**Background**

A consumer brand sells science kits that children build at the kitchen table. It wants a gyroscopic tightrope-walking robot: an apple character with a face, arms and pedalling legs, which balances on one wheel, walks along a string and wobbles on a small stand. A contract toy maker will produce it.

**Goals**

- Walk at 30 to 60 mm/s on string of 1 to 2 mm, up slopes of 10°.
- Be ready to let go 30 s after switching on, with new cells.
- Come to rest within 5 s when the child stops it.
- Play for an hour on one set of cells.
- Let the child see how the drive works.
- Survive a child holding or forcing the wheel.

**Constraints**

- 50,000 kits a year. The aim is US$9 a kit ex works.
- On its stand, no more than 130 mm high, 115 mm wide and 105 mm deep; no more than 210 g with cells and stand.
- 3 V from replaceable household cells; drive motor rated 1.1 W.
- Built by a child of eight or older with one small cross-head screwdriver, without glue or soldering. Small factory-joined units are allowed.
- Cells change without taking the robot apart, but only with a tool.
- The stand belongs to the brand's building system: square rods of 10 mm with 8 mm holes at a pitch of 10 mm.
- Dry indoor use. EN 71, IEC 62115 and ASTM F963 apply.
- The maker has moulding, printing and assembly halls and a toolroom. It buys from regular suppliers of pressings, die castings, turned and sintered parts, springs, rubber, tube, motors, circuit boards, fasteners and packaging.

The designer's answer:

**How much spin keeps it up**

The robot stands on one wheel and wants to fall both sideways and fore and aft. A flywheel that turns about the wheel's own axle direction would do nothing against a fall forward, so its axis is vertical.

I treat the robot as a top. It stays up when the flywheel's momentum exceeds 2√(m·g·h·J). I estimate 0.179 kg without the stand, a centre of mass 47 mm above the string and J = 5.0e-4 kg m². That asks for 0.0128 N m s.

Two steel rings, 52 mm outside, 30 mm inside and 2.5 mm thick, weigh 27.8 g each. Together they have ½ · 0.0556 · (0.026² + 0.015²) = 2.5e-5 kg m², so the robot stands from about 4,900 rpm. A die-cast zinc rotor of the same size would lose 15% of that inertia. Two stampings from one die also suit the cost aim better than a turned rotor.

A 3 V, 1.1 W brushed motor of size 130 is a stock toy part. With this flywheel I expect 9,700 rpm on new cells and 7,100 rpm at 1.2 V a cell, which is 2.0 and 1.45 times the need. With a time constant near 14 s, it has three quarters of its speed after 20 s.

When the robot leans 10°, gravity's moment of 0.083 N m · sin 10° = 14 N mm passes through the motor shaft. In 2 mm steel that is 32 · 14 / (π · 2³) = 18 MPa. The brake bends it harder, if only for the length of a stop: up to 8.5 N at 21 mm gives 227 MPa, which is to be tested. I let the motor's own bushes carry the flywheel, and save a lower bearing. The tub round the rings keeps 1.1 mm clear, below and at the rim.

**Stacking it inside an apple**

The motor stands shaft down in the middle. One moulded hub on its single shaft end carries both the flywheel and the first pinion. With the shaft up, the drive would need a second shaft end or a detour round the cells.

Two AAA cells lie beside the motor. Stood upright they would raise the body by about 17 mm, to 134 mm, which is over the height limit. AA cells add 23 g and a larger box, which uses up the mass allowance. The arms curl, one up and one down; stretched out they would span about 130 mm.

**From 9,700 rpm to a stroll**

The string runs in a V groove, 10.5 mm across its root, in a 14.5 mm wheel. Cord of 1 to 2 mm touches it at a radius of 5.6 to 6.6 mm. A ratio of 125:1 gives 77 rpm, or 45 to 54 mm/s on new cells and 33 to 39 mm/s on worn ones.

The first stage turns the corner. A worm would load the motor shaft endwise. I use a straight pinion on a crown gear, because the rotor can then float along its axis without changing the depth of mesh. The stages are 10:24, 15:26, three of 10:26 and 14:24, all of module 0.5. Five gear positions share four steel rods of 1.5 mm, and two of them use the same double gear.

A 10° slope needs 1.76 N · sin 10° · 6.6 mm = 2 mN m at the wheel. At 50% efficiency the motor's rated torque gives 0.74 · 125 · 0.5 = 46 mN m there. The trouble is too much torque: a stall gives 219 mN m, or 37 N on the wheel's teeth, and the spinning flywheel can add to it. So the gear before the wheel is in two pieces. Three spring arms hold 12 mN m and ratchet at about 30. That leaves 5 N on a tooth, or 5 / (1.9 · 0.5 · 0.3) = 18 MPa in the acetal.

The legs are idle. Each shoe rides on a pedal peg at a radius of 3.5 mm, and a thigh swings from the gear case.

**One lever for go and stop**

The lever at the back has three places. At +27° its nose closes a bronze leaf on a fixed blade. At 0° the circuit is open. At -4.5° it has bent a tongue of the battery box until an acetal pad touches the upper ring, and a block stops it at -7.5° with about 5 N on the pad. The brake acts only while a finger holds the lever there. At a radius of 21 mm and a friction of 0.2, that stops 0.0254 N m s in 1.2 s. If the rotor lies 0.3 mm low, the force may fall to 1.6 N, and the stop takes 3.8 s.

The circuit is one loop: two cells, switch, motor and a resettable fuse that holds 0.75 A and trips at 1.3 A. Its 2.1 ohm lets 1.4 A flow at the start; running takes about 0.35 A. Four wires pass through the box floor and lie in grooves under it, and none crosses a moving joint. Six bare ends are wrapped on tabs and held by bits of silicone tube, so the child needn't solder; fuse and motor are soldered together at the factory.

**Moulds, and the shell's seams**

At 50,000 a year every plastic piece is injection moulded. The stand and most of the shell and chassis are ABS. Gears, wheel and pad are acetal. The gear case is clear polycarbonate, so that the train can be seen. So is the shell's bottom, at the price of a polished mould, as green ABS would hide most of the crown gear and the first double gear. The flywheel carrier, the guard and the base are polycarbonate too. Most walls are 1.3 to 1.5 mm. Most taller walls have 0.5 to 1° of draft, and openings where the mould's halves shut on each other lean 3°, which lets most snap hooks form without slides.

Two front and back half shells would need fewer tools, but the cells couldn't be reached without parting the body. I cut the apple into four level layers. The lowest seam traps the arms. The top slides 8.5 mm forward on hooks and lifts off. Under it, one captive screw frees the battery cover, and the cells come out through the upper band.

The stand is two five-hole rods and a cross rod, 50 by 70 mm, with four pegs. The wheel lies between the rims of two upright pegs and lifts straight off.

**Building it**

The motor arrives with hub, fuse and leads fitted. The child presses pad, motor and contacts into the box, wires them, and adds lever and motor cover. The flywheel carrier twists onto the hub; the rings and a guard with three screws follow. The right case half hooks into the base and takes rods, gears and wheel. The left half closes it with two screws, and another holds the crank. Base and box click together. Legs, shell, arms, cells and face come last. A notch at the low seam lets the shell's bottom be prised off for service.

**Check**

- Size: met, at 117 of 130 mm high, 100 of 115 mm wide and 92 of 105 mm deep with the lever on.
- Mass: my budget is 170 g; a sum of the pieces comes nearer 187 g. Both are under 210 g; to be weighed.
- Speed: 33 to 54 mm/s by calculation; to be tested.
- Slope: the torque is ample, at 2 mN m of the 12 that the ratchet holds; balance on a sloping string is to be tested.
- Ready in 30 s, and an hour of play (0.35 Ah): to be tested.
- Stop in 5 s: 1.2 to 3.8 s by calculation with a new pad; to be tested.
- 3 V, 1.1 W and the building system's sizes: met, with two 1.5 V cells, a motor rated 1.1 W, and 8 mm holes every 10 mm in 10 mm rods.
- Visible drive: met. The crown gear stands 36 to 49 mm high and the first double gear reaches up to 46 mm, both behind the shell's clear bottom, which covers 34 to 50 mm. The lower gears show beneath it. From the front, the base's rails hide a little of the crown gear's top.
- Held or forced wheel: the ratchet is to be tested.
- Cell change with a tool: met, as a screw holds the battery cover and only the shell's top comes off first.
- Child's assembly: one screwdriver, no glue or solder; to be tried with children.
- Standards: to be tested.
- Cost: not costed; it must be worked out against the US$9 before release. The stamped rings, stock motor, missing lower bearing, shared double gear and mostly slide-free hooks serve it.

Weak spots:

- The fuse has a narrow window. The run-up heats it like a steady 0.8 A, and a stall gives hardly more than its trip current. On worn cells it gives only 2.4 / 2.1 = 1.1 A, and the motor could overheat. So the fuse lies flat against the motor's can, where a stall's heat should trip it; stalls and warm restarts are to be tested.
- The flywheel isn't balanced after assembly. At 9,700 rpm, rings 0.01 mm off centre pull with 0.6 N, so the runout of hub, carrier and rings must be worked out and limited.
- Each stop puts 13 J into ring and pad, so the pad will wear; it can be changed. But 0.3 mm of wear costs as much force as a rotor 0.3 mm low, and both together leave none. The tongue needs more travel and a softer spring, and the pad's heat and life are to be worked out.
- Under the brake the rim may give 0.5 mm of its 1.1 mm clearance.
- I haven't worked out a drop. The robot can fall off the string with its rings at full speed, so it must be drop-tested that way before release. The arms leave no room for a thicker tub wall, so the base is moulded in polycarbonate, which is tougher than ABS.

design.py (build123d, millimetres) builds the pieces and their assembly, and ends with product, the parts list, where each made piece names the folder of its shop programs. Its other words: bodies: what moves as one, the first standing still; joins: how the copies of a body hold; joints: a tree, each at 0 in the pose drawn; stops: copies that meet at the end of a range; loops: pins that close a linkage; couples: gears, screws, belts and cables; followers: pushed along until they touch; cables: drawn only; order: each copy with the way it comes from, and how far; show: about six seconds of the product at work; bends: pressed aside as the other moves; limbs: a latch, tab or flap that bends as part of its piece; yearly: how many are made in a year; spec: the ratings, loads, sizes and flows of such a product; drives: what moves each axis; balances: it walks, flies, swims or balances. Part 1 of 3:

FILE: design.py
"""Gyroscopic tightrope-walking apple on its wobble stand. The robot faces -y; its right side is -x."""

import functools
from math import acos, atan2, copysign, cos, degrees, dist, pi, radians, sin, sqrt, tan

from build123d import *


WALL = 1.3
INSIDE_R = WALL / 2  # where two walls meet
OUTSIDE_R = INSIDE_R + WALL
DRAFT, LEAST_DRAFT, BOSS_DRAFT = 0.6, 0.5, 0.8
SHUT_DRAFT = 3  # of windows, where the mould's halves shut on each other
GRIP, CRUSH, RIB_CRUSH = 0.04, 0.02, 0.08  # interference: of plain seats, of ribbed pins that a hand parts, and of ribs that centre a steel part
CATCH = 0.12  # play under barbs and ledges
SIDES = (-1, 1)
CORNERS = [(sx, sy) for sx in SIDES for sy in SIDES]

GRID = 10
ROD_LENGTH = 5 * GRID
ROD_HOLE = 8
MOUTH_D, MOUTH_DEPTH, ROD_SEAT = 8.45, 0.35, 2.4
PEG_D, PEG_HALF, PEG_BORE, PEG_FLATS = ROD_HOLE + 0.09, 4.8, 4.8, 7
PEG_LAND, PEG_RELIEF = 50, 0.1  # degrees and depth
SOCKET_END = 1.5 * GRID + 0.6

# Wheel and pedals; the wheel's flanges rest on the rims of the two upright pegs
WHEEL_R, GROOVE_R = 7.25, 5.25  # V groove for cord of 1 to 2 mm
GROOVE_HALF, FLANGE_HALF, WHEEL_HALF = 1.2, 2.7, 5
AXLE_Z = 18.6
WHEEL_PINS, WHEEL_PIN_D, WHEEL_PIN_LENGTH = (45, 225), 1.5, 1.8  # their angles
WHEEL_WINDOW = (3, 4.25)
SHAFT_CORE, SPLINE_D, SPLINE_W, MASTER_W, SPLINE_PLAY = 3.8, 4.6, 1.1, 1.7, 0.1  # at the shoulder
JOURNAL_D, JOURNAL_X = 6.8, 9.6
SHAFT_END = 11
CRANK_R, PEDAL_D, PEDAL_END = 3.5, 3, 18.2
PEDAL_HOLE = PEDAL_D + 0.2
CRANK_DISC_D, CRANK_DISC = 10.2, (12.55, 13.75)
PEDAL_ANGLE = -75  # of the right pedal, from +y toward +z

# Gear train
MODULE, PRESSURE, SHIFT, BACKLASH = 0.5, 20, 0.25, 0.1
PINION, CROWN_PINION, SAFETY_PINION, GEAR, CROWN, WHEEL_GEAR = 10, 15, 14, 26, 24, 24
GEAR_ROD_D, GEAR_ROD_LENGTH, GEAR_BORE = 1.5, 22, 1.65
GEAR_FACE, GEAR_HUB_D, END_PLAY, GATE_RECESS = 1.5, 4, 0.15, 0.6
CROWN_D, CROWN_TEETH, CROWN_BACK = 13.5, (2.12, 3.25), 4.5
CROWN_ROWS = [(5.5, 0.37, 0.15), (5.9, 0.53, 0.18), (6.7, 0.62, 0.1)]  # radius, and half a tooth's width at its root and tip
CROWN_PLAY = (0.12, 0.04)  # the mesh thrusts the crown against the left boss, which sets its depth
CROWN_X, EXTENDED_X = (-1, 8), (-1, 6.9)  # each gear's ends along its rod
FIRST_X, SECOND_X, SAFETY_X = (-5, 1.5), (-7.6, -1.1), (-8.5, 0)
CLUTCH_R, CLUTCH_WIDTH, CLUTCH_LIFT, CLUTCH_FLANK, CLUTCH_TIP, SAFETY_FACE = 2.3, 2.6, 0.22, 35, 0.4, 2.8
CLUTCH_ARM, CLUTCH_RIM, CLUTCH_SWEEP, CLUTCH_GAP = (3.3, 4.1), 4.8, 74, 26  # radii, and angles from each arm's tooth


def polar(r, angle, about=(0, 0)):
    return about[0] + r * cos(radians(angle)), about[1] + r * sin(radians(angle))


def centres(a, b):
    return MODULE * (a + b) / 2


# Rods as (y, z) from the axle
SAFETY_ROD = polar(centres(SAFETY_PINION, WHEEL_GEAR), 66)
SHARED_ROD = polar(centres(PINION, GEAR), 141, SAFETY_ROD)
FRONT_ROD = polar(centres(PINION, GEAR), 132, SHARED_ROD)
CROWN_ROD = (0, SHARED_ROD[1] + sqrt(centres(CROWN_PINION, GEAR) ** 2 - SHARED_ROD[0] ** 2))
RATIO = CROWN / PINION * GEAR / CROWN_PINION * (GEAR / PINION) ** 3 * WHEEL_GEAR / SAFETY_PINION  # 125

# Gear case, as (y, z) from the axle
CASE_HALF, CASE_DEPTH, CASE_TOP = 12.4, 15, 30.8
CASE_TIP_R, CASE_FLANK, CASE_BULGE_R = 6.5, 48, 8.6
CASE_SCREWS, CASE_BOSS_D, CASE_SCREW_SEAT = ((-12.8, 10), (13.2, 13)), 6.4, 1
SPIGOT_D, SPIGOT_H, SPIGOT_SEAT, SPIGOT_SLOT = 4.2, 1, 4.3, 0.3
ROD_SOCKET, ROD_FITS = 2, (GEAR_ROD_D - CRUSH / 2, GEAR_ROD_D + 0.12)  # depth, and bore in the right and the left half
WINDOW_TOP, WINDOW_HALF = 2.5, WHEEL_HALF + 0.5
RAIL_REACH, RAIL_T, RAIL_STOP, RAIL_LIP = 21, 1.4, 1, -1.5

# Legs; levels are measured outward from the case's side
HIP, HIP_D, THIGH, SHIN = (7, 17), 6.9, 10.8, 12.3
SHIN_LEVELS, THIGH_LEVELS, SHOE_LEVEL = (1.5, 4), (4.1, 5.9), 4.8
KNEE_D, KNEE_LUG, KNEE_LUG_W, KNEE_NOTCH, KNEE_LUG_LEVEL = 4.2, 3.5, 2.2, 50, THIGH_LEVELS[1] + 0.15
HIP_LEDGE = THIGH_LEVELS[1] - 1.3
HIP_NECK = CASE_HALF + HIP_LEDGE + 0.1

# Screws: 2 mm tapping screws for plastics, with the pan head of JIS B 1122
SCREW_D, SCREW_LENGTH, SCREW_HEAD_D, SCREW_HEAD_H = 2, 6, 3.5, 1.3
SCREW_PILOT, SCREW_CLEAR, SCREW_BOSS_D, SCREW_WELL = 1.7, 2.2, 4.6, 3.9
CRANK_SEAT = CRANK_DISC[1] - SCREW_HEAD_H - 0.1
COVER_SCREW_LENGTH, COVER_SCREW_PLAIN, COVER_SCREW_SHANK, COVER_TOWER = 10, 5.5, 1.5, 5.6

# Flywheel and base
BASE_Z, BASE_HEIGHT = AXLE_Z + CASE_TOP, 11.9
TUB_D, TUB_OPENING, TAB_POCKET = 57, 36, 3.5
DOWEL_D, DOWEL_LENGTH = 2.4, 2.4
WASHER_D, WASHER_BORE, WASHER_T = 52, 30, 2.5  # 2.5e-5 kg m2 together; the robot stands from about 4900 rpm
WASHER_Z = BASE_Z + 2.4
CARRIER_Z = WASHER_Z + 2 * WASHER_T
DISC_D, DISC_T, DISC_SCREW_R = WASHER_BORE + 4, 1.2, 8.6
DISC_SCREWS = [polar(DISC_SCREW_R, 90 + 120 * k) for k in range(3)]
HUB_D, HUB_TAPER, LUG_R, LUG_T, LUG_HALF, EAR_T, TWIST = 7, SHUT_DRAFT, 5.6, 2.4, 14, 1.8, 36
HUB_PINION, LUG_TOP, CARRIER_DEPTH = (-9.7, -6), -0.3, 0.2 - 2 * WASHER_T  # from the carrier's underside

# Battery box; levels are measured from the underside of its floor
BOX_Z, BOX_HEIGHT = BASE_Z + BASE_HEIGHT, 12
BOX_X, BOX_Y, BOX_CORNER, BAY_X, BAY_HALF, BAY_END = 23.8, 27, 1.6, 17, 5.6, 25.8
TAB_LOOP_W, TAB_LOOP_H = 6, BOX_HEIGHT + WALL + 0.1  # the window for each tab of the cover
CELL_D, CELL_LENGTH = 10.3, 44.3  # IEC LR03 (AAA); the bays take 10.5 x 44.5
CELL_Z = WALL + CELL_D / 2
PLATE_Y, PLATE_T, PLATE_W, PLATE_H, PLATE_R, DIMPLE_D, DIMPLE_H = 24.6, 0.4, 10, 10.2, 0.6, 3, 0.8
TAB_W, TAB_HOLE, TAB_LEVEL, TAB_REACH, TAB_BEND = 1.8, 0.8, -1.7, 5, 0.4
SPRING_D, SPRING_WIRE, SPRING_FREE = 5.4, 0.5, 7.5
COLLAR_BORE = SPRING_D - 2 * SPRING_WIRE - PLATE_T + 2 * GRIP
SPRING_FITTED = 2 * PLATE_Y - DIMPLE_H - CELL_LENGTH
SLEEVE_D, SLEEVE_BORE, SLEEVE_LONG, SLEEVE_SHORT = 2.8, 1.7, 3, 2
MOTOR_D, MOTOR_FLATS, MOTOR_LENGTH, MOTOR_SHAFT_D, MOTOR_SHAFT = 20.1, 15.1, 25, 2, 9.4  # size 130
MOTOR_BOSS_D, MOTOR_BOSS_H, MOTOR_NOSE_D, MOTOR_NOSE_H, MOTOR_LUG_Z = 10, 2.3, 6.15, 1.7, 22
HUB_SEAT = BOX_Z + WALL - MOTOR_SHAFT - CARRIER_Z
LEAD_X, LEAD_Y, WIRE_D, WIRE_LEVEL = 4.5, -10.6, 1, -0.6
FUSE_D, FUSE_T, FUSE_Z, FUSE_LEG = 6.9, 2.4, 16, 10.5
FUSE_Y = -(MOTOR_FLATS + FUSE_T) / 2  # flat against the motor's can, above the box's wall
RETAINER_X, RETAINER_Y, RETAINER_W, RETAINER_BARB_W, RETAINER_CATCH, RETAINER_LEVEL = 8.1, -13.9, 2.4, 1.6, 5, -1.15
RETAINER_UNDER = RETAINER_LEVEL - 1.1
CLIP_X, CLIP_YS, CLIP_W, CLIP_T, CLIP_HEIGHT, BARB = TUB_D / 2 + 0.1, (-16.5, 0, 16.5), 4.8, 1.2, 6.5, 0.5
CLIP_BARB_W, LOOP_X, LOOP_W = CLIP_W - 0.9, CLIP_X + 1.4, CLIP_W + 1
KEY_Y, KEY_D, KEY_BAR, KEY_BAR_W = -18.5, 3, 6, 1.5
COVER_SCREW_Y, COVER_SLIDE, COVER_TAIL = -25.4, 1.6, 29
COVER_FRONT, COVER_NOSE, COVER_CORNER = -26.2, (4.6, COVER_SCREW_Y - 2.8), 2.6
COVER_SNAP_X, COVER_SNAP_Y, COVER_SNAP_Z, COVER_BARB_W, COVER_DECK = 8, (19, 22.6), 8, 2.1, 21.5

# Switch and brake
PIVOT, PIVOT_D, CHEEK_X = (19.6, 17.9), 2.4, (3.2, 4.5)
LEVER_T, LEVER_H, LEVER_LENGTH, LEVER_SLOPE = 4, 3.6, 25.5, -12
LEVER_ON, LEVER_BRAKE, LEVER_END = 27, -4.5, -7.5  # the pad touches at the second angle, and presses with about 5 N at the third
CAM_R, CAM_ANGLE, CAM_TIP_D = 5.7, 175, 1  # switched on, the cam's tip stands on the crest of the leaf's knee
BLADE_T, LEAF_T, STRIP_BEND, STRIP_H = 0.3, 0.2, 0.6, 3
BLADE_Y, LEAF_Y, TERMINAL_X, TERMINAL_TAB_Y, TERMINAL_H = 10.7, 12.2, 7.2, 16.9, 6.5
TERMINAL_RISER, TERMINAL_ARM, TERMINAL_TIP, TERMINAL_HOLE, TERMINAL_END = 15.3, 4.1, 1.3, 2.2, 2
BLADE_W, BLADE_H = 4, 19
FINGER_W, FINGER_ROOT, FINGER_LEAN, FINGER, FINGER_KNEE, FINGER_TIP = 3.4, 3.6, 16, 11, 62, 4.9
TONGUE_W, TONGUE_TIP_W, TONGUE_T, TONGUE_Y, TONGUE_END, STOP_Y = 4.2, 2.5, 1.1, (9.2, 26.2), 2.5, (27.2, 28.8)
PAD_Y, PAD_D, PAD_GAP, PAD_PEG, PAD_BARB = 21, 4, 0.6, (2.6, 2), 0.35
# Switched on, the lever's bar stops under the battery cover's tail
LEVER_DROP = (PIVOT[1] - BOX_HEIGHT) * cos(radians(LEVER_SLOPE + LEVER_ON)) + (COVER_TAIL - PIVOT[0]) * sin(radians(LEVER_SLOPE + LEVER_ON))
# A stud on each side of the lever clicks past a spring finger of the box: about 3 N at the knob, either way
STUD, STUD_D, STUD_X = (5.9, -LEVER_DROP - 0.9), 1.2, 3
DETENT_T, DETENT_TOP, DETENT_PRELOAD = 1, BOX_HEIGHT - 0.4, 0.12
DETENT_LIFT, DETENT_RAMP = (0.35, 0.6), (50, 60)  # leaving off, and leaving on


def lever_underside(y, turn=0.0):
    slope = radians(LEVER_SLOPE + turn)
    return PIVOT[1] - (LEVER_DROP + LEVER_H) / cos(slope) + (y - PIVOT[0]) * tan(slope)


def stud_y(turn):
    return polar(dist((0, 0), STUD), degrees(atan2(STUD[1], STUD[0])) + LEVER_SLOPE + turn, PIVOT)[0]


# Shell; levels are measured from the middle seam
SHELL_Z, LOW_SEAM, HIGH_SEAM, SHELL_WALL = 69.3, -19.3, 14, 1.5
SHELL_DEPTH, SHELL_SQUARE = 1.045, 2.9  # depth to width, and the power of the plan's superellipse
SHELL_ROWS = [(11, -37.4), (16.6, -35.3), (22.6, -31.3), (27.5, -26.3), (31.8, -19.3), (34.7, -10), (35.7, 0), (35.1, 7),
              (33.2, 14), (29.7, 20.7), (25, 25.7), (19.5, 28.7), (13.5, 29.6), (8.5, 28.9), (4.5, 27.9)]  # half width, level
DIMPLE = SHELL_ROWS[-1][1]
LEG_OPENING = (21.5, 17.8)
SHELL_PIN, SHELL_PIN_D, BAND_PIN, BAND_PIN_D = (22.5, 22), 2.8, (30.9, 9), 2.4
SEAM = 0.25  # height and depth of the groove at each seam
HATCH = (BOX_X + 0.5, COVER_SLIDE - COVER_FRONT + 0.4)  # half the opening through which cover and cells come out
HOOK_X, HOOK_YS, HOOK_W, HOOK_POST, HOOK_REACH = 26.6, (-9.3, 12.5), 1.5, 3, 8.3
HOOK_BARB, HOOK_BARB_H, HOOK_SEAT, HOOK_ROOT, HOOK_TIP = 5.6, 0.75, 0.4, 1.6, 0.8
TOP_SLIDE = HOOK_REACH + 0.2
SWITCH_SLOT, SWITCH_SLOT_W = (-8.7, 6.3), LEVER_T + 1.8  # its ends back up the lever's two stops; its width at the seam
SHOULDER_X, SHOULDER_D, TENON, TENON_LENGTH, TENON_HEAD, TENON_HEAD_T = 32.3, 7, 3.8, 2.4, 6, 1
SEAT_X, HOOK_TOE = SHOULDER_X - TENON_LENGTH + 0.1, HIGH_SEAM - SHELL_WALL - 0.1
ARM_D, ARM_GROOVE, ARM_WEB, COLLAR = 4.6, 1.7, 2.4, 1.8
PALM_R, PALM_T, FINGER_D = 4.8, 3, 2.7
STEM_D, STEM_HEAD_D, STEM_STRAIGHT, STEM_R, STEM_BEND, STEM_GROOVE, STEM_SLOT = 5.2, 7, 6, 17, 44, 2, 2.4
STEM_LUG, STEM_LUG_W, STEM_LUG_H, LOCK_T, LOCK_FEET = 7.8, 2.2, 2.4, 1.4, 0.3
STEM_FOOT = -SHELL_WALL - LOCK_FEET - LOCK_T
LEAF_HOOK, LEAF_HOOK_H, LEAF_TOE, LEAF_TOE_H = (1.4, 2.5), 0.8, 3.3, 0.8
LEAF_ROWS = [(-2.7, 1.4, 3.5, 0.1, 3.2), (-5, 2.8, 4.5, 0.5, 2.7), (-8, 4.8, 5.8, 1.2, 2.2), (-12, 6.4, 6.6, 1.7, 2.2), (-16, 6.8, 6.3, 1.8, 2.2),
             (-20, 6.2, 5.1, 1.6, 2.2), (-24, 4.9, 3, 1.1, 2.2), (-27.5, 3.2, 0.3, 0.5, 2.2), (-30, 1.6, -2.5, 0.2, 2), (-31.4, 0.6, -4.6, 0.1, 1.2)]  # x, half width, edge, trough, thickness
FACE_Y = -37.4
LENS_X, LENS_Z, LENS, LENS_RIM, FRAME_T = 12.6, 3, 14.2, 1.4, 2.2
NOSE, NOSE_T, GLASSES_T = 8.3, 4.2, 1.2
NOSE_PEG, NOSE_BARB, NOSE_SOCKET = (3.6, 2.6), 0.5, 5


# Sketches and features that many pieces use

def rect(x0, x1, y0, y1, r=0):
    with BuildSketch() as s:
        with Locations(((x0 + x1) / 2, (y0 + y1) / 2)):
            Rectangle(abs(x1 - x0), abs(y1 - y0))
        if r:
            fillet(s.vertices(), r)
    return s.sketch


def oblong(length, width, at=(0, 0), r=0):
    return rect(at[0] - length / 2, at[0] + length / 2, at[1] - width / 2, at[1] + width / 2, r)


def disc(d, *at):
    with BuildSketch() as s:
        with Locations(*at or [(0, 0)]):
            Circle(d / 2)
    return s.sketch


def stadium(a, b, width):
    with BuildSketch() as s:
        with Locations(((a[0] + b[0]) / 2, (a[1] + b[1]) / 2)):
            SlotCenterToCenter(dist(a, b), width, rotation=bearing(a, b))
    return s.sketch


def figure(*points):
    with BuildSketch() as s:
        with BuildLine():
            Polyline(*points, close=True)
        make_face()
    return s.sketch


def sector(r0, r1, a0, a1, about=(0, 0), r=0):
    with BuildSketch() as s:
        with BuildLine():
            inner, outer = (CenterArc(about, r, a0, a1 - a0) for r in (r0, r1))
            Line(inner @ 0, outer @ 0)
            Line(inner @ 1, outer @ 1)
        make_face()
        if r:
            fillet(s.vertices(), r)
    return s.sketch


def squircle(half_x, half_y, power, at=(0, 0)):
    turns = [radians(45 + 11.25 * k) for k in range(32)]
    radii = [(abs(cos(t) / half_x) ** power + abs(sin(t) / half_y) ** power) ** (-1 / power) for t in turns]
    with BuildSketch() as s:
        with BuildLine():
            Spline(*(polar(r, degrees(t), at) for r, t in zip(radii, turns)), periodic=True)
        make_face()
    return s.sketch


def keyhole(d, length, width, at=(0, 0)):
    """A round hole with a slot along y, for a quarter-turn lock."""
    with BuildSketch() as s:
        with Locations(at):
            Circle(d / 2)
            Rectangle(width, length)
    return s.sketch


def bearing(a, b):
    return degrees(atan2(b[1] - a[1], b[0] - a[0]))


def pad(sketch, start, end, draft=None, on=Plane.XY, mode=Mode.ADD):
    """Extrudes a sketch between two levels. It narrows toward the second by the mould's draft, unless it is under 3 mm high."""
    draft = DRAFT * (abs(end - start) > 2.9) if draft is None else draft
    prisms = [extrude(face, abs(end - start), dir=(0, 0, 1), taper=draft, mode=Mode.PRIVATE).solid() for face in sketch.faces()]
    add([on.offset(start).location * (s if s.center().Z * (end - start) > 0 else s.mirror(Plane.XY)) for s in prisms], mode=mode)


def pocket(sketch, start, end, draft=None, on=Plane.XY):
    return pad(sketch, start, end, draft, on, Mode.SUBTRACT)


def rim(part, level):
    """The edges that lie flat at that level."""
    return part.edges().filter_by(lambda e: abs((box := e.bounding_box()).min.Z - level) < 1e-3 and abs(box.max.Z - level) < 1e-3)


def rounded(sketch, start, end, r=INSIDE_R, draft=None):
    """A pad whose far edge is rounded: a cap, or the room in one."""
    with BuildPart() as p:
        pad(sketch, start, end, draft)
        fillet(rim(p, end), r)
    return p.part


def lean(height, draft=SHUT_DRAFT):
    return height * tan(radians(draft))


def wedge(foot, head, start, end):
    """A block between two outlines at two levels, whose sides each have a draft of their own."""
    with BuildPart() as p:
        loft([Plane.XY.offset(start) * foot, Plane.XY.offset(end) * head], ruled=True)
    return p.part


def window(back, face, y, width, start, end, back_draft=0.0):
    """The room through which the mould reaches a barb or ledge at the second level, from x = back to face. Its three open sides lean."""
    way, half, flare = copysign(1, face - back), width / 2, lean(abs(end - start))
    foot = rect(back - way * lean(abs(end - start), back_draft), face + way * flare, y - half - flare, y + half + flare)
    return wedge(foot, rect(back, face, y - half, y + half), start, end)


def lead_in(d, level, into, at=(0, 0), size=0.3):
    """Chamfers the mouth of a hole that runs up (1) or down (-1) from that level."""
    with Locations((*at, level + into * size / 2)):
        Cone(*(d / 2 + size, d / 2)[::into], size, mode=Mode.SUBTRACT)


def pin(d, start, end, at=(0, 0), size=0.3, draft=0):
    """A pin with a chamfered end."""
    way = int(copysign(1, end - start))
    pad(disc(d, at), start, end - way * size, draft)
    d -= 2 * (abs(end - start) - size) * tan(radians(draft))
    with Locations((*at, end - way * size / 2)):
        Cone(*(d / 2, d / 2 - size)[::way], size)


def post(sketch, start, end, size=0.35):
    """A post whose top is chamfered, as a lead-in."""
    with BuildPart() as p:
        pad(sketch, start, end)
        chamfer(rim(p, end), size)
    return p.part


def ribbed_pins(d, start, end, at):
    """Four pins for sockets of that size: each core slips in, and its six ribs grip."""
    with BuildPart() as one:
        pin(d + CRUSH, start, end)
        for k in range(6):
            pocket(sector(d / 2 - 0.12, d, 60 * k + 16, 60 * k + 44), start, end, 0)
    return [Pos(sx * at[0], sy * at[1]) * one.part for sx, sy in CORNERS]


# Shell

@functools.cache
def apple(inset=0.0):
    """The apple's body, or what lies that far inside its skin."""
    line = Edge.make_spline([Vector(*row) for row in SHELL_ROWS])
    rows = [line @ (k / 18) + (line % (k / 18)).rotate(Axis.Z, 90) * inset for k in range(18)] + [Vector(SHELL_ROWS[-1][0], DIMPLE - inset)]
    return Solid.make_loft([Pos(Z=row.Y) * squircle(row.X, row.X * SHELL_DEPTH, SHELL_SQUARE).wire() for row in rows])


def layer(low, high, inset=0.0):
    with BuildPart() as p:
        pad(oblong(100, 100), low, high, 0)
        add(apple(inset), mode=Mode.INTERSECT)
    return p.part


def seam(level, way):
    """The groove that shows above (1) or below (-1) a seam."""
    with BuildPart() as p:
        pad(oblong(100, 100), level - way, level + way * SEAM, 0)
        add(apple(SEAM), mode=Mode.SUBTRACT)
    return p.part


def arm_seats(way):
    """The half above (1) or below (-1) the low seam of the square seat for each arm's tenon, with room for its head."""
    floor = LOW_SEAM + way * (TENON + CATCH) / 2
    with BuildPart() as p:
        for s in SIDES:
            pad(rect(s * (SEAT_X - 1), s * (SHOULDER_X + 1), -TENON / 2 - 0.08, TENON / 2 + 0.08), LOW_SEAM, floor)
            pad(rect(s * (TUB_D / 2 - 1), s * SEAT_X, -TENON_HEAD / 2 - 0.3, TENON_HEAD / 2 + 0.3), LOW_SEAM, floor)
    return p.part


def face_notches(way):
    """The slot for the switch lever above (1) or below (-1) the middle seam, and the hole for the nose's peg above it."""
    with BuildPart() as p:
        pad(oblong(SWITCH_SLOT_W, 9, (0, -FACE_Y)), 0, SWITCH_SLOT[way > 0], SHUT_DRAFT)
        if way > 0:
            pad(oblong(NOSE_PEG[0] + 0.1, 2 * NOSE_SOCKET + 2, (0, FACE_Y)), 0, NOSE_PEG[1] + 0.08)
    return p.part


def hook_notch(y):
    """The gap over the toe of a hook of the top, in the side view; the ramp of the barb at the toe's end draws the top home."""
    crest = HOOK_BARB + HOOK_BARB_H
    toe = [(0, 0), (HOOK_BARB, 0), (crest, HOOK_BARB_H), (crest + 0.3, HOOK_BARB_H), (HOOK_REACH + 0.2, -0.15)]
    return figure((y, HIGH_SEAM), *((y + u, HOOK_TOE + v) for u, v in toe), (y + HOOK_REACH + 0.2, HIGH_SEAM))


def make_shell_bottom():
    sockets = [(sx * SHELL_PIN[0], sy * SHELL_PIN[1]) for sx, sy in CORNERS]
    with BuildPart() as inside:
        pad(disc(SHELL_PIN_D + 2 * WALL, *sockets), LOW_SEAM - 10, LOW_SEAM)
        add(apple(SHELL_WALL / 2), mode=Mode.INTERSECT)
    with BuildPart() as shoulders:
        for s in SIDES:
            pad(disc(SHOULDER_D, (0, LOW_SEAM)), s * SEAT_X, s * SHOULDER_X, on=Plane.YZ)
        split(bisect_by=Plane.XY.offset(LOW_SEAM), keep=Keep.BOTTOM)
    with BuildPart() as p:
        add(layer(-45, LOW_SEAM))
        add(apple(SHELL_WALL), mode=Mode.SUBTRACT)
        pocket(oblong(2 * LEG_OPENING[0], 2 * LEG_OPENING[1], r=3), -40, -25, 0)
        add(inside.part)
        add(shoulders.part)
        add(arm_seats(-1), mode=Mode.SUBTRACT)
        for at in sockets:
            pocket(disc(SHELL_PIN_D, at), LOW_SEAM, LOW_SEAM - 3.4, 0)
            lead_in(SHELL_PIN_D, LOW_SEAM, -1, at)
    return p.part


def make_lower_band():
    flange = LOW_SEAM + SHELL_WALL
    with BuildPart() as inside:
        for sx, sy in CORNERS:
            x, y = sx * BAND_PIN[0], sy * BAND_PIN[1]
            pad(disc(BAND_PIN_D + 1.6, (x, y)), flange - 0.5, 0, 1)
            pad(rect(x, x + sx * 8, y - 0.6, y + 0.6), flange - 0.5, -1, LEAST_DRAFT)
        for s in SIDES:
            pad(rect(s * SEAT_X, s * (SHOULDER_X + 3), -4, 4), flange - 0.5, LOW_SEAM + SHOULDER_D / 2 + 1.5)
        add(apple(SHELL_WALL / 2), mode=Mode.INTERSECT)
    with BuildPart() as p:
        add(layer(LOW_SEAM, 0))
        add(layer(flange, 1, SHELL_WALL), mode=Mode.SUBTRACT)
        add(seam(LOW_SEAM, 1), mode=Mode.SUBTRACT)
        pocket(disc(TUB_D + 0.6), LOW_SEAM, flange)
        pocket(oblong(10, 10, (0, -FACE_Y), 1), LOW_SEAM, LOW_SEAM + 0.7)  # a notch to prise the bottom off
        add(inside.part)
        for s in SIDES:
            pad(rect(s * (SEAT_X + 0.5), s * SHOULDER_X, -SHOULDER_D / 2, SHOULDER_D / 2), LOW_SEAM, LOW_SEAM + 2)
            pocket(disc(SHOULDER_D + 0.3, (0, LOW_SEAM)), s * SHOULDER_X, s * (SHOULDER_X + 2.5), on=Plane.YZ)
        add([arm_seats(1), face_notches(-1)], mode=Mode.SUBTRACT)
        add(ribbed_pins(BAND_PIN_D, 0, 2.9, BAND_PIN))
        add(ribbed_pins(SHELL_PIN_D, flange, flange + 2.7, SHELL_PIN) + ribbed_pins(SHELL_PIN_D, LOW_SEAM, LOW_SEAM - 2.9, SHELL_PIN))
    return p.part


def make_upper_band():
    flange, under = HIGH_SEAM - SHELL_WALL, HIGH_SEAM - 1.5 * SHELL_WALL
    with BuildPart() as inside:
        for sx, sy in CORNERS:
            x, y = sx * BAND_PIN[0], sy * BAND_PIN[1]
            pad(disc(BAND_PIN_D + 2.4, (x, y)), flange + 0.5, 0)
            pad(rect(x, x + sx * 8, y - 0.6, y + 0.6), flange + 0.5, 1, LEAST_DRAFT)
        for s in SIDES:  # the nose's barbs catch behind these ribs
            pad(oblong(WALL, 2 * NOSE_SOCKET + 0.15, (s * (NOSE_PEG[0] + WALL) / 2, FACE_Y)), flange + 0.5, 0, LEAST_DRAFT)
        add(apple(SHELL_WALL / 2), mode=Mode.INTERSECT)
    with BuildPart() as room:
        add(layer(-1, flange, SHELL_WALL))
        fillet(rim(room, flange), flange - under)
    with BuildPart() as p:
        add(layer(0, HIGH_SEAM))
        add(room.part, mode=Mode.SUBTRACT)
        add(seam(0, 1), mode=Mode.SUBTRACT)
        add(seam(HIGH_SEAM, -1), mode=Mode.SUBTRACT)
        add(inside.part)
        pocket(oblong(2 * HATCH[0], 2 * HATCH[1], r=COVER_CORNER + 0.4), under, HIGH_SEAM)
        pocket(rect(-COVER_NOSE[0] - 0.6, COVER_NOSE[0] + 0.6, COVER_NOSE[1] - COVER_SLIDE - 0.5, 0, 2), flange, HIGH_SEAM)  # for the cover's screw
        add(face_notches(1), mode=Mode.SUBTRACT)
        for sx, sy in CORNERS:
            at = sx * BAND_PIN[0], sy * BAND_PIN[1]
            pocket(disc(BAND_PIN_D, at), 0, 3.2, 0)
            pocket(disc(BAND_PIN_D - 0.1, at), 3.2, flange, 1)
            lead_in(BAND_PIN_D, 0, 1, at)
            x, y, half = sx * HOOK_X, HOOK_YS[sy > 0], HOOK_W / 2 + 0.1
            pocket(rect(x - half, x + half, y - HOOK_POST - TOP_SLIDE - 0.3, y), flange, HIGH_SEAM)
            near, far = y + HOOK_BARB + flange - HOOK_TOE + GRIP, y + HOOK_REACH + 0.4  # the barb's ramp bears on a chamfer of its window
            catch = figure((near, flange), (far, flange), (far, HIGH_SEAM), (near + HOOK_SEAT, HIGH_SEAM), (near + HOOK_SEAT, flange + HOOK_SEAT))
            pocket(catch, x - half, x + half, on=Plane.YZ)
    return p.part


def make_shell_top():
    foot, taper = HOOK_TOE - HOOK_ROOT, (DIMPLE - HOOK_TOE) * tan(radians(DRAFT))
    with BuildPart() as hooks:  # they slide backward under the upper band's flange, where the barbs click in and hold 35 N
        for sx, sy in CORNERS:
            x, y, half = sx * HOOK_X, HOOK_YS[sy > 0], HOOK_W / 2 + taper
            pad(rect(x - half, x + half, y - HOOK_POST - taper, y + HOOK_REACH + taper), DIMPLE, foot)
        add(apple(SHELL_WALL / 2), mode=Mode.INTERSECT)
        for y in HOOK_YS:
            end = y + HOOK_REACH + 0.2
            for gap in (hook_notch(y), figure((y, foot), (end, foot), (end, HOOK_TOE - HOOK_TIP))):
                pocket(gap, -HOOK_X - 2, HOOK_X + 2, 0, Plane.YZ)
    with BuildPart() as p:
        add(layer(HIGH_SEAM, 40))
        add(apple(SHELL_WALL), mode=Mode.SUBTRACT)
        add(hooks.part)
        pocket(keyhole(STEM_D + 0.2, STEM_LUG + 0.3, STEM_LUG_W + 0.2), DIMPLE - SHELL_WALL, DIMPLE + 1)
    return p.part


# Stem, leaf and face

def make_stem():
    """Drawn in the side view: X runs backward, Y up from the dimple. Two keys hold it in the shell, two lugs take the lock."""
    centre, foot = (STEM_R, STEM_STRAIGHT), STEM_FOOT
    up = Plane(origin=(0, 0, 0), x_dir=(1, 0, 0), z_dir=(0, 1, 0))
    with BuildPart() as p:
        sections = [up.offset(level) * disc(STEM_D) for level in (2, 4, STEM_STRAIGHT)]
        for k in range(1, 7):
            turn = STEM_BEND * k / 6
            across = Plane(origin=polar(STEM_R, 180 - turn, centre), x_dir=polar(1, -turn), z_dir=polar(1, 90 - turn))
            sections.append(across * disc(STEM_D + (STEM_HEAD_D - STEM_D) * (k / 6) ** 2.5))
        loft(sections)
        fillet(p.faces().filter_by(across).edges(), 1.2)
        pad(disc(STEM_D), foot - STEM_LUG_H, 2, 0, up)
        pad(rect(-STEM_LUG / 2, STEM_LUG / 2, -SHELL_WALL + 0.1, -0.1), -STEM_LUG_W / 2, STEM_LUG_W / 2)
        pad(rect(-STEM_LUG / 2, STEM_LUG / 2, foot - STEM_LUG_H, foot), -STEM_LUG_W / 2, STEM_LUG_W / 2)
        with BuildSketch(mode=Mode.PRIVATE) as slots:
            SlotArc(Edge.make_circle(STEM_R, Plane((*centre, 0)), 180 - STEM_BEND + 10, 178), STEM_GROOVE)
            add(rect(-STEM_SLOT / 2, STEM_SLOT / 2, foot, LEAF_ROWS[0][2]))
        for s in SIDES:
            pocket(slots.sketch, s * STEM_HEAD_D / 2, 0, DRAFT)
        pocket(rect(-STEM_SLOT / 2, STEM_SLOT / 2, 0, LEAF_ROWS[0][2] + LEAF_HOOK_H + 0.1), STEM_HEAD_D / 2, LEAF_HOOK[0] - 0.05, DRAFT)  # for the leaf's hook
    return p.part


def make_stem_lock():
    """It bridges two feet, and gives while the stem's lugs pass the ridges between which they come to rest."""
    with BuildPart() as p:
        pad(disc(12), 0, -LOCK_T)
        for s in SIDES:
            pad(rect(s * 4.6, s * 5.7, -1.2, 1.2), 0, LOCK_FEET)
            pad(rect(-0.6, 0.6, s * 4.7, s * 5.8), -LOCK_T, -LOCK_T - 1.6)
        for sx, sy in CORNERS:
            ridge = [(STEM_LUG_W / 2 + u, -LOCK_T - v) for u, v in ((0.05, 0), (0.3, 0.25), (0.5, 0.25), (1.2, 0))]
            pad(figure(*((sx * x, z) for x, z in ridge)), sy * 2.7, sy * 4, on=Plane.XZ)
        pocket(Rot(Z=90) * keyhole(STEM_D + 0.2, STEM_LUG + 0.3, STEM_LUG_W + 0.3), 0, -LOCK_T)
    return p.part


def leaf_blade(lift=0.0):
    sections = []
    for x, half, edge, trough, t in LEAF_ROWS:
        top = [(-half, edge + lift), (0, edge + lift - trough), (half, edge + lift)]
        sections.append(Plane.YZ.offset(x) * figure(*top, *((y, z - t) for y, z in top[::-1])))
    with BuildPart() as p:
        loft(sections)
    return p.part


def make_leaf():
    """Its tab goes through the stem and is pushed up, so that the hook lies flush in it; heel and toe then rest on the shell."""
    root, top, (hook, end), half = LEAF_ROWS[0][0], LEAF_ROWS[0][2] - 0.06, LEAF_HOOK, STEM_SLOT / 2 - 0.06
    with BuildPart() as veins:
        for x in (-7, -12, -17, -22):
            for s in SIDES:
                pad(stadium((x, s * 0.7), (x - 3.2, s * (2.4 if x < -20 else 4.2)), 0.5), -2, 8, 0)
        add(leaf_blade(LEAF_ROWS[3][4] - 0.2), mode=Mode.INTERSECT)
    with BuildPart() as p:
        add(leaf_blade())
        add(veins.part, mode=Mode.SUBTRACT)
        tab = figure((root - 1.2, 0), (LEAF_TOE, 0), (LEAF_TOE, LEAF_TOE_H), (end, LEAF_TOE_H + 0.5), (end, top + LEAF_HOOK_H), (hook, top + LEAF_HOOK_H), (hook, top),
                     (root, top), (root - 1.2, top - 0.3))
        pad(tab, -half, half, on=Plane.XZ)
    return p.part


def make_glasses():
    """Drawn from the front, about the nose; Z runs out from the face."""
    lenses = [(s * LENS_X, LENS_Z) for s in SIDES]
    inner = LENS_X - LENS / 2 + 0.7
    with BuildPart() as p:
        for at in lenses:
            pad(squircle(LENS / 2, LENS / 2, 2.4, at), 0, FRAME_T)
        fillet(rim(p, FRAME_T), 0.6)
        for at in lenses:
            pocket(squircle(LENS / 2 - LENS_RIM, LENS / 2 - LENS_RIM, 2.4, at), FRAME_T, GLASSES_T + 0.2, 0)
        with BuildSketch() as bridge:
            with BuildLine():
                over = ThreePointArc((-inner, LENS_Z + 1.2), (0, LENS_Z + 2.1), (inner, LENS_Z + 1.2))
                under = ThreePointArc((-inner, LENS_Z - 1.1), (0, LENS_Z - 0.2), (inner, LENS_Z - 1.1))
                Line(over @ 0, under @ 0)
                Line(over @ 1, under @ 1)
            make_face()
            add(rect(-3.5, 3.5, -2.5, LENS_Z + 1, 1))
        extrude(amount=GLASSES_T)
        pocket(oblong(NOSE_PEG[0] + 2 * NOSE_BARB + 0.1, NOSE_PEG[1] + 0.1, (0, NOSE_PEG[1] / 2)), 0, GLASSES_T)
    return p.part


def make_nose():
    """A pillow on a forked peg, which pins the glasses to the face."""
    half, barb, catch = NOSE_PEG[0] / 2, NOSE_PEG[0] / 2 + NOSE_BARB, GLASSES_T + NOSE_SOCKET + 0.02
    rows = [(0, 0.8), (0.1, 0.93), (0.3, 1), (0.55, 0.96), (0.78, 0.8), (0.93, 0.55), (1, 0.25)]
    with BuildPart() as p:
        loft([Plane.XZ.offset(NOSE_T * depth) * squircle(NOSE / 2 * size, NOSE / 2 * size, 2.6) for depth, size in rows])
        for s in SIDES:
            prong = [(0.75, -0.5), (barb, -0.5), (barb, GLASSES_T - 0.1), (half, GLASSES_T - 0.1), (half, catch), (barb, catch), (barb, catch + 0.3), (half - 0.1, catch + 1.7), (0.75, catch + 1.7)]
            pad(figure(*((s * x, y) for x, y in prong)), 0, NOSE_PEG[1])
    return p.part


# Arms: drawn from the front, about the shoulder

def finger(a, b, front, back=FINGER_D / 2):
    """A curled finger from a to b, that stands so far before and behind the palm's middle."""
    with BuildPart() as p:
        for level in (front, -back):
            pad(stadium(a, b, FINGER_D), 0, level, 1)
            fillet(rim(p, level), FINGER_D / 2 - 0.2)
    return p.part


def arm(side, turn, straight, radius, sweep, palm, fingers, back):
    """A grooved limb that curves up (turn 1) or down, with its shoulder, and a hand that is cored from its back."""
    start = side * (COLLAR + straight)
    with BuildPart() as hand:
        with BuildSketch(Plane.YZ):
            SlotOverall(2 * PALM_R, 2 * PALM_T)
            split(bisect_by=Plane.YZ)
        revolve(axis=Axis.Z)
        for a, b, *reach in fingers:
            add(finger(a, b, *reach))
    with BuildPart() as p:
        with BuildSketch(Plane.YZ.offset(start)) as limb:
            Circle(ARM_D / 2)
            for s in SIDES:
                add(rect(-ARM_GROOVE / 2, ARM_GROOVE / 2, s * ARM_WEB / 2, s * ARM_D), mode=Mode.SUBTRACT)
        revolve(axis=Axis((start, turn * radius, 0), (0, 0, side * turn)), revolution_arc=sweep)
        extrude(limb.sketch, straight, dir=(-side, 0, 0))
        with BuildSketch():
            with BuildLine():
                edge = Polyline((side * 2.7, 0), (0, 0), (0, SHOULDER_D / 2), (side * 0.7, SHOULDER_D / 2))
                RadiusArc(edge @ 1, (side * 2.7, 1.5), side * 2.01)
                Line((side * 2.7, 1.5), edge @ 0)
            make_face()
        revolve(axis=Axis.X)
        pad(rect(0, -side * TENON_LENGTH, -TENON / 2, TENON / 2), -TENON / 2, TENON / 2, 0)
        pad(rect(-side * TENON_LENGTH, -side * (TENON_LENGTH + TENON_HEAD_T), -TENON / 2, TENON / 2), -TENON_HEAD / 2, TENON_HEAD / 2, 0)
        with Locations(palm):
            add(hand.part)
        for k in range(3):
            pocket(sector(1.75, 3.35, 120 * k + 8, 120 * k + 96, palm, 0.5), back * PALM_T, -back * 0.9, 2)
    return p.part


def make_right_arm():
    curled = [((-4.1, 2.6), (-3.1, -0.5), 4.1), ((-1.8, 4.2), (-0.7, 0.2), 4.6), ((3.5, 1.4), (2.1, -2.2), 4.2)]
    return arm(-1, 1, 0.5, 12.8, 100, (-14.3, 17.8), [*curled, ((1.4, 3), (2.9, 9), FINGER_D / 2)], -1)


def make_left_arm():
    curled = [((-3.5, -2.5), (-1.9, -0.6), 1.8, 4.1), ((-0.9, -4), (0.5, -0.9), 1.8, 4.6), ((2.1, -4), (3.5, -1.2), 1.8, 4.1), ((-3.4, 1.8), (-1.2, 3.5), 1.8, 4)]
    return arm(1, -1, 1.2, 10.5, 132, (9.6, -17.6), curled, 1)


# Legs: drawn in the side view, along X from hip or knee; the left ones, with Z outward

def make_left_thigh():
    low, high = THIGH_LEVELS
    with BuildPart() as p:
        with BuildSketch(Plane.XY.offset(low)) as plate:
            Circle(5.4)
            with Locations((THIGH, 0)):
                Circle(4.7)
            add(rect(0, THIGH, -3.4, 3.4))
            fillet(plate.vertices().filter_by(lambda v: abs(v.Y) > 3), 2)
        extrude(amount=high - low)
        fillet(rim(p, high), 0.6)
        pad(disc(HIP_D + 2.6), low, 0.2)
        pocket(disc(HIP_D + 0.3), 0.2, high, LEAST_DRAFT)
        lead_in(HIP_D + 0.3, 0.2, 1)
        pocket(disc(HIP_D + 1.5), high, HIP_LEDGE)  # the hip's barbs lie flush in the ring
        pocket(disc(KNEE_D + 0.2, (THIGH, 0)), low, high)
        pocket(Pos(THIGH, 0) * Rot(Z=-KNEE_NOTCH) * rect(0, KNEE_LUG + 0.15, -KNEE_LUG_W / 2 - 0.1, KNEE_LUG_W / 2 + 0.1, 0.3), low, high)
    return p.part


def make_right_thigh():
    return mirror(make_left_thigh(), Plane.XY)


def shoe(inset=0.0):
    return stadium((SHIN - 1.6, 0), (SHIN, -0.8), 8.6 - 2 * inset)


def knee_window():  # lets the mould reach under the knee's lug
    return rect(KNEE_D / 2 - 0.5, KNEE_LUG + 0.1, -KNEE_LUG_W / 2 - 0.05, KNEE_LUG_W / 2 + 0.05)


def shin_body(inset=0.0):
    """Shank and shoe, or what lies that far under their skin."""
    low, high = SHIN_LEVELS
    with BuildPart() as foot:
        pad(shoe(inset), low, SHOE_LEVEL - inset)
        fillet(rim(foot, SHOE_LEVEL - inset), 2 - inset)
    with BuildPart() as p:
        pad(stadium((0, 0), (SHIN - 3, 0), 7.8 - 2 * inset), low, high - inset)
        fillet(rim(p, high - inset), 1.1 - inset)
        add(foot.part)
    return p.part


def make_left_shin():
    (low, high), lug = SHIN_LEVELS, KNEE_LUG_LEVEL
    with BuildPart() as cuff:  # two fine grooves round the ankle, and a short one over the toe
        for x in (SHIN - 3.9, SHIN - 3):
            pad(figure((x - 1, 6), (x - 0.6, 6), (x + 1, -6), (x + 0.6, -6)), low, SHOE_LEVEL + 1, 0)
        pad(rect(SHIN - 0.9, SHIN - 0.5, -6, -4), low, SHOE_LEVEL + 1, 0)
        add(shin_body(0.2), mode=Mode.SUBTRACT)
    with BuildPart() as p:
        add(shin_body())
        add(cuff.part, mode=Mode.SUBTRACT)
        pocket(shoe(1.2), low, low + 1.7)
        pad(stadium((SHIN, 0), (SHIN + 1.2, 0.6), PEDAL_D + 2.2), low + 1.7, low)
        pocket(disc(PEDAL_HOLE, (SHIN, 0)), low, SHOE_LEVEL, 0)
        lead_in(PEDAL_HOLE, low, 1, (SHIN, 0))
        pocket(knee_window(), low, high)
        pad(disc(KNEE_D), low, lug + 1.25, 0)
        pad(rect(0, KNEE_LUG, -KNEE_LUG_W / 2, KNEE_LUG_W / 2, 0.4), lug, lug + 1.25)
        pocket(disc(KNEE_D - 2.2), low, lug, 1)
    return p.part


def make_right_shin():
    return mirror(make_left_shin(), Plane.XY)


# Gear case: drawn in the side view, about the axle; Z runs along the axle

def case_outline(inset=0.0):
    flank = (CASE_DEPTH - CASE_TIP_R * cos(radians(CASE_FLANK))) / (1 - cos(radians(CASE_FLANK)))
    centre = polar(CASE_TIP_R - flank, -CASE_FLANK)
    with BuildSketch() as s:
        with BuildLine():
            tip = CenterArc((0, 0), CASE_TIP_R - inset, -90, 90 - CASE_FLANK)
            side = CenterArc(centre, flank - inset, -CASE_FLANK, CASE_FLANK)
            Polyline(side @ 1, (CASE_DEPTH - inset, CASE_TOP + 8), (0, CASE_TOP + 8), tip @ 0)
        make_face()
        mirror(about=Plane.YZ)
    return s.sketch

def case_room(side):
    """The hollow of one half, with the bulge for the front gear, and what opens from it."""
    with BuildPart() as p:
        pad(case_outline(WALL), 0, side * (CASE_HALF - WALL))
        fillet(rim(p, side * (CASE_HALF - WALL)), 1)
        pad(disc(2 * (CASE_BULGE_R - WALL), FRONT_ROD), 0, side * (4.5 - WALL))
        pocket(disc(CASE_BOSS_D, *CASE_SCREWS), side * (CASE_HALF - WALL), 0)
        pad(rect(-12, 12, -10, WINDOW_TOP), 0, side * WINDOW_HALF, SHUT_DRAFT)
        mouth = CASE_DEPTH - WALL + lean(CASE_HALF - WALL)
        pad(rect(-mouth, mouth, CASE_TOP - 0.9, CASE_TOP + 9), 0, side * (CASE_HALF - WALL), SHUT_DRAFT)  # the open top
        for s in SIDES:  # notches for the base's stops, and windows that let the mould reach the hip's barbs
            pad(rect(s * (RAIL_REACH - 2.6), s * (RAIL_REACH + 1), CASE_TOP - 3, CASE_TOP + 1), 0, side * RAIL_STOP)
            add(window(HIP[0] + s * (HIP_D / 2 - 0.28), HIP[0] + s * (HIP_D / 2 + 0.9), HIP[1], 2.3, side * (CASE_HALF - WALL - 1), side * HIP_NECK, DRAFT))
    return p.part


def spigot_seat(at):
    """Round at the front; at the rear a slot that points at the front one, so that it only clocks the halves."""
    if at == CASE_SCREWS[0]:
        return disc(SPIGOT_SEAT, at)
    return stadium(*(polar(s * SPIGOT_SLOT / 2, bearing(*CASE_SCREWS), at) for s in SIDES), SPIGOT_SEAT)


def case_half(side):
    outer, inner = side * CASE_HALF, side * (CASE_HALF - WALL)
    ends = {CROWN_ROD: CROWN_X, FRONT_ROD: FIRST_X, SHARED_ROD: (SECOND_X[0], EXTENDED_X[1]), SAFETY_ROD: SAFETY_X}
    with BuildPart() as p:
        with BuildSketch() as outline:
            add(case_outline())
            add(disc(CASE_BOSS_D, *CASE_SCREWS))
            fillet(outline.vertices().filter_by(lambda v: any(abs(dist((v.X, v.Y), at) - CASE_BOSS_D / 2) < 1e-3 and abs(v.Y - at[1]) > 1 for at in CASE_SCREWS)), 1.2)
        extrude(amount=outer)
        draft(p.faces().filter_by(Plane.XY, reverse=True), Plane.XY, side * DRAFT)
        fillet(rim(p, outer), 2.2)
        pad(disc(2 * CASE_BULGE_R, FRONT_ROD), 0, side * 4.5)
        pad(rect(-RAIL_REACH, RAIL_REACH, CASE_TOP - RAIL_T, CASE_TOP), 0, side * (CASE_HALF - 2.4), 0.5)
        add(hip_pin(side))
        add(case_room(side), mode=Mode.SUBTRACT)
        pocket(rect(-30, 30, CASE_TOP - 0.15, CASE_TOP + 20), outer, 0)
        for at in CASE_SCREWS:  # a spigot round each screw locates the halves
            if side > 0:
                pin(SPIGOT_D, 0, -SPIGOT_H, at)
                pocket(disc(SCREW_WELL + 2 * CASE_HALF * tan(radians(LEAST_DRAFT)), at), outer, CASE_SCREW_SEAT, LEAST_DRAFT)
                pocket(disc(SCREW_CLEAR, at), -SPIGOT_H, CASE_SCREW_SEAT)
            else:
                pocket(spigot_seat(at), 0, -SPIGOT_H - 0.1)
                pocket(disc(SCREW_HEAD_D, at), outer, -SCREW_LENGTH, 1)
                pocket(disc(SCREW_PILOT, at), 0, -SCREW_LENGTH, 0)
        for at, span in ends.items():  # straight sockets hold the rods square in the right half, and slip over them in the left
            end = span[side > 0] + side * (CROWN_PLAY[side > 0] if at == CROWN_ROD else END_PLAY)
            socket, floor = side * (GEAR_ROD_LENGTH / 2 - ROD_SOCKET), side * (GEAR_ROD_LENGTH / 2 + 0.2 * (side > 0))
            pad(disc(6.2 if (at, side) == (SAFETY_ROD, -1) else 4.2, at), inner, end, BOSS_DRAFT)
            fit = ROD_FITS[side > 0]
            mouth = fit + 0.03 + 2 * abs(socket - end) * tan(radians(DRAFT))
            pocket(disc(mouth, at), end, socket, DRAFT)
            pocket(disc(fit, at), socket, floor)
            lead_in(mouth - 0.05, end, side, at, 0.4 if side > 0 else 0.25)
        at, end = (SHARED_ROD, EXTENDED_X[1]) if side > 0 else (SAFETY_ROD, SAFETY_X[0])
        pocket(disc(MODULE * (GEAR + 2) + 0.4, at), 0, end + side * END_PLAY, 0)  # the bosses give way to the tips of gear and wheel
        pocket(disc(2 * WHEEL_R + 0.7), 0, side * (FLANGE_HALF + 0.5), 0)
        pad(disc(2 * (CASE_TIP_R - WALL) + 0.6), inner, side * (JOURNAL_X + 0.3))
        pocket(disc(JOURNAL_D + 0.2), outer, side * JOURNAL_X, 0)
        lead_in(JOURNAL_D + 0.2, outer, -side)
    return p.part


def hip_pin(side):
    """A hollow pin with two barbed fingers, on which the thigh's ring turns."""
    root, neck, r = side * CASE_HALF, HIP_NECK, HIP_D / 2
    with BuildPart() as p:
        pad(disc(HIP_D, HIP), root, side * (neck + 1.2), BOSS_DRAFT)
        for s in SIDES:
            barb = [(r - 0.5, neck), (r + 0.45, neck), (r + 0.45, neck + 0.3), (r - 0.2, neck + 1.2), (r - 0.5, neck + 1.2)]
            pad(figure(*((HIP[0] + s * x, side * z) for x, z in barb)), -HIP[1] - 1.1, -HIP[1] + 1.1, on=Plane.XZ)
            pocket(rect(HIP[0] - 5, HIP[0] + 5, HIP[1] + s * 1.1, HIP[1] + s * 2.1), side * (neck + 1.2), root, LEAST_DRAFT)
        pocket(disc(HIP_D - 2.6, HIP), side * (neck + 1.2), root, BOSS_DRAFT)
    return p.part


def make_right_case():
    return case_half(-1)


def make_left_case():
    return case_half(1)


# Stand

def peg_socket(places, mouth, end, on=Plane.XY):
    """Room for a peg's collar, a tapered entry, and a straight seat for the peg's end."""
    way = copysign(1, end - mouth)
    pocket(disc(MOUTH_D, *places), mouth, mouth + way * MOUTH_DEPTH, 5, on)
    pocket(disc(PEG_D + 0.09, *places), mouth, mouth + way * ROD_SEAT, 1, on)
    pocket(disc(ROD_HOLE, *places), mouth, end, 0, on)


def rod_body(holes):
    """A square rod along X, parted at half height, with its sockets and the cores between them."""
    with BuildPart() as p:
        for s in SIDES:
            pad(oblong(ROD_LENGTH, GRID), 0, s * GRID / 2, LEAST_DRAFT)
        with BuildSketch(mode=Mode.PRIVATE) as cores:
            add(oblong(GRID * (len(holes) - 1), GRID - 2.1))
            add(oblong(ROD_LENGTH, 3.9), mode=Mode.SUBTRACT)
            add(disc(GRID + 0.4, *holes), mode=Mode.SUBTRACT)
        for s in SIDES:
            pocket(cores.sketch, s * GRID / 2, s * 1.5, 2)
            peg_socket(holes, s * GRID / 2, 0)
    return p.part


def make_long_rod():
    return rod_body([(GRID * k, 0) for k in range(-2, 3)])


def make_cross_rod():
    """Three upright holes, and a socket in each end."""
    with BuildPart() as p:
        add(rod_body([(GRID * k, 0) for k in range(-1, 2)]))
        for s in SIDES:
            with BuildPart(mode=Mode.SUBTRACT):
                for way in SIDES:
                    pad(rect(s * (1.5 * GRID + 0.2), s * (ROD_LENGTH / 2 - 1.5), 1 - GRID / 2, GRID / 2 - 1), way * GRID / 2, way * 1.5)
                pocket(disc(GRID + 0.2), s * 1.5 * GRID, s * ROD_LENGTH / 2, 0, Plane.YZ)
            peg_socket([(0, 0)], s * ROD_LENGTH / 2, s * 2 * GRID, Plane.YZ)
            pocket(disc(ROD_HOLE - 0.3), s * 2 * GRID, s * SOCKET_END, 1.5, Plane.YZ)
    return p.part


def make_peg():
    """Along X, with a pair of flats on each side of its collar. Each end bears on two lands and springs oval between them, so that a thumb pushes it home."""
    r, bore = PEG_D / 2, PEG_BORE / 2
    with BuildPart() as p:
        with BuildSketch():
            add(figure((0, bore - 0.1), (PEG_HALF - 1.4, bore), (PEG_HALF, bore + 0.4), (PEG_HALF, r - 0.25), (PEG_HALF - 0.25, r), (MOUTH_DEPTH, r),
                       (MOUTH_DEPTH, MOUTH_D / 2 - 0.05), (0, MOUTH_D / 2 - 0.05)))
            mirror(about=Plane.YZ)
        revolve(axis=Axis.X)
        for sx, sz in CORNERS:
            pocket(rect(sx * MOUTH_DEPTH, sx * 2.5, -r, r), sz * GRID / 2, sz * PEG_FLATS / 2)
            pocket(sector(r - PEG_RELIEF, GRID, sz * 90 - 90 + PEG_LAND / 2, sz * 90 + 90 - PEG_LAND / 2), sx * MOUTH_DEPTH, sx * PEG_HALF, 0, Plane.YZ)
    return p.part


# Gears: Z runs along the rod, from each gear's right end; the first tooth lies on X

def teeth(count, shift):
    pitch_r, angle = MODULE * count / 2, radians(PRESSURE)
    base_r, root_r, tip_r = pitch_r * cos(angle), pitch_r - MODULE * (1.25 - shift), pitch_r + MODULE * min(1 + shift, 1.1)
    half = (MODULE * (pi / 2 + 2 * shift * tan(angle)) - BACKLASH / 2) / (2 * pitch_r) + tan(angle) - angle
    foot = max(base_r, root_r)
    flank = [(r, degrees(half - tan(acos(base_r / r)) + acos(base_r / r))) for r in (foot, (foot + tip_r) / 2, tip_r)]
    with BuildSketch() as s:
        with BuildLine():
            for k in range(count):
                up, down = ([polar(r, 360 * k / count + way * a) for r, a in flank] for way in SIDES)
                ThreePointArc(*up)
                Line(up[2], down[2])
                ThreePointArc(*down)
                turns = 360 * k / count + flank[0][1], 360 * (k + 1) / count - flank[0][1]
                Polyline(down[0], *(polar(root_r, a) for a in turns if root_r < foot), polar(foot, turns[1]))
        make_face()
    return s.sketch


def bore(end, start=0):
    pocket(disc(GEAR_BORE), start, end, 0)
    lead_in(GEAR_BORE, start, 1, size=0.2)


def make_double_gear():
    length = FIRST_X[1] - FIRST_X[0]
    with BuildPart() as p:
        pad(teeth(PINION, SHIFT), 0, length - GEAR_FACE, 0)
        pad(teeth(GEAR, -SHIFT), length - GEAR_FACE, length)
        bore(length)
    return p.part


def make_extended_gear():
    length = EXTENDED_X[1] - EXTENDED_X[0]
    with BuildPart() as p:
        pad(teeth(PINION, SHIFT), 0, 3, 0)
        pad(disc(MODULE * (PINION + 2.5)), length - GEAR_FACE, 3)
        pad(teeth(GEAR, -SHIFT), length - GEAR_FACE, length)
        bore(length)
    return p.part


def make_crown_gear():
    tip, root, back, length = (x - CROWN_X[0] for x in (*CROWN_TEETH, CROWN_BACK, CROWN_X[1]))
    with BuildPart() as tooth:  # its flanks lean more toward the rim, where the pinion rolls on a larger circle
        loft([Plane.YZ.offset(r) * figure((-wide, root), (wide, root), (narrow, tip), (-narrow, tip)) for r, wide, narrow in CROWN_ROWS], ruled=True)
    with BuildPart() as p:
        pad(disc(CROWN_D), root, back)
        with PolarLocations(0, CROWN):
            add(tooth.part)
        pad(disc(GEAR_HUB_D + 0.1), root, 0)
        pad(teeth(CROWN_PINION, SHIFT), back, length, 0)
        bore(length)
    return p.part


def clutch_tooth(tip, reach):
    """A tooth on X that points at the axis and ends at that radius; its two flanks lean alike."""
    def half(r):
        return CLUTCH_TIP / 2 + (r - CLUTCH_R + CLUTCH_LIFT) / tan(radians(CLUTCH_FLANK))

    side = [(tip, half(tip)), (CLUTCH_R + 0.1, half(CLUTCH_R + 0.1)), (reach, half(CLUTCH_R + 0.1))]
    return figure(*side[::-1], *((r, -y) for r, y in side))


def make_safety_pinion():
    """The inner safety gear: a pinion on a notched hub. It thrusts on the outer gear, in which the hub's gated end lies sunk."""
    length, hub = SAFETY_X[1] - SAFETY_X[0], CLUTCH_WIDTH + 0.05
    with BuildPart() as p:
        pad(disc(2 * CLUTCH_R), GATE_RECESS, hub)
        for k in range(6):
            pocket(Rot(Z=60 * k) * clutch_tooth(CLUTCH_R - CLUTCH_LIFT - 0.05, CLUTCH_RIM), 0, hub)
        pad(teeth(SAFETY_PINION, SHIFT), hub, CLUTCH_WIDTH + SAFETY_FACE)
        pad(disc(GEAR_HUB_D - 0.3), CLUTCH_WIDTH + SAFETY_FACE, length, 1)
        bore(length, GATE_RECESS)
    return p.part


def make_safety_gear():
    """The outer safety gear runs on three lands. Three spring arms sit in the hub's notches and ratchet when the wheel is held or forced.
    Each tooth reaches so far in from its arm that the drag on it neither lifts the arm nor draws it in: they slip alike both ways."""
    inner, outer = CLUTCH_ARM
    with BuildPart() as p:
        pad(teeth(GEAR, -SHIFT), 0, CLUTCH_WIDTH)
        pocket(disc(2 * CLUTCH_R + 0.1), 0, CLUTCH_WIDTH)
        for turn in (0, 120, 240):
            for radii in ((CLUTCH_R - 0.5, inner), (outer, CLUTCH_RIM)):
                pocket(sector(*radii, turn - CLUTCH_GAP, turn + CLUTCH_SWEEP, r=0.3), 0, CLUTCH_WIDTH)
            pocket(sector(CLUTCH_R, outer + 0.4, turn - CLUTCH_GAP, turn - 8), 0, CLUTCH_WIDTH)
        for turn in (0, 120, 240):
            pad(Rot(Z=turn) * Pos(-CRUSH, 0) * clutch_tooth(CLUTCH_R - CLUTCH_LIFT, outer - 0.1), 0, CLUTCH_WIDTH)
    return p.part


# Wheel and pedals: Z runs along the axle, from the middle of the groove

def splines(x, play=0.0):
    """The pedal shaft's cross at that place; it tapers from the shoulder. One rib is wider, so that wheel and crank fit one way only."""
    play -= 2 * (x + WHEEL_HALF) * tan(radians(LEAST_DRAFT))
    with BuildSketch() as s:
        for turn in (0, 90):
            Rectangle(SPLINE_D + 1, SPLINE_W + play, rotation=turn)
        add(rect(0, SPLINE_D, -(MASTER_W + play) / 2, (MASTER_W + play) / 2))
        Circle((SPLINE_D + play) / 2, mode=Mode.INTERSECT)
        Circle((SHAFT_CORE + play) / 2)
    return s.sketch
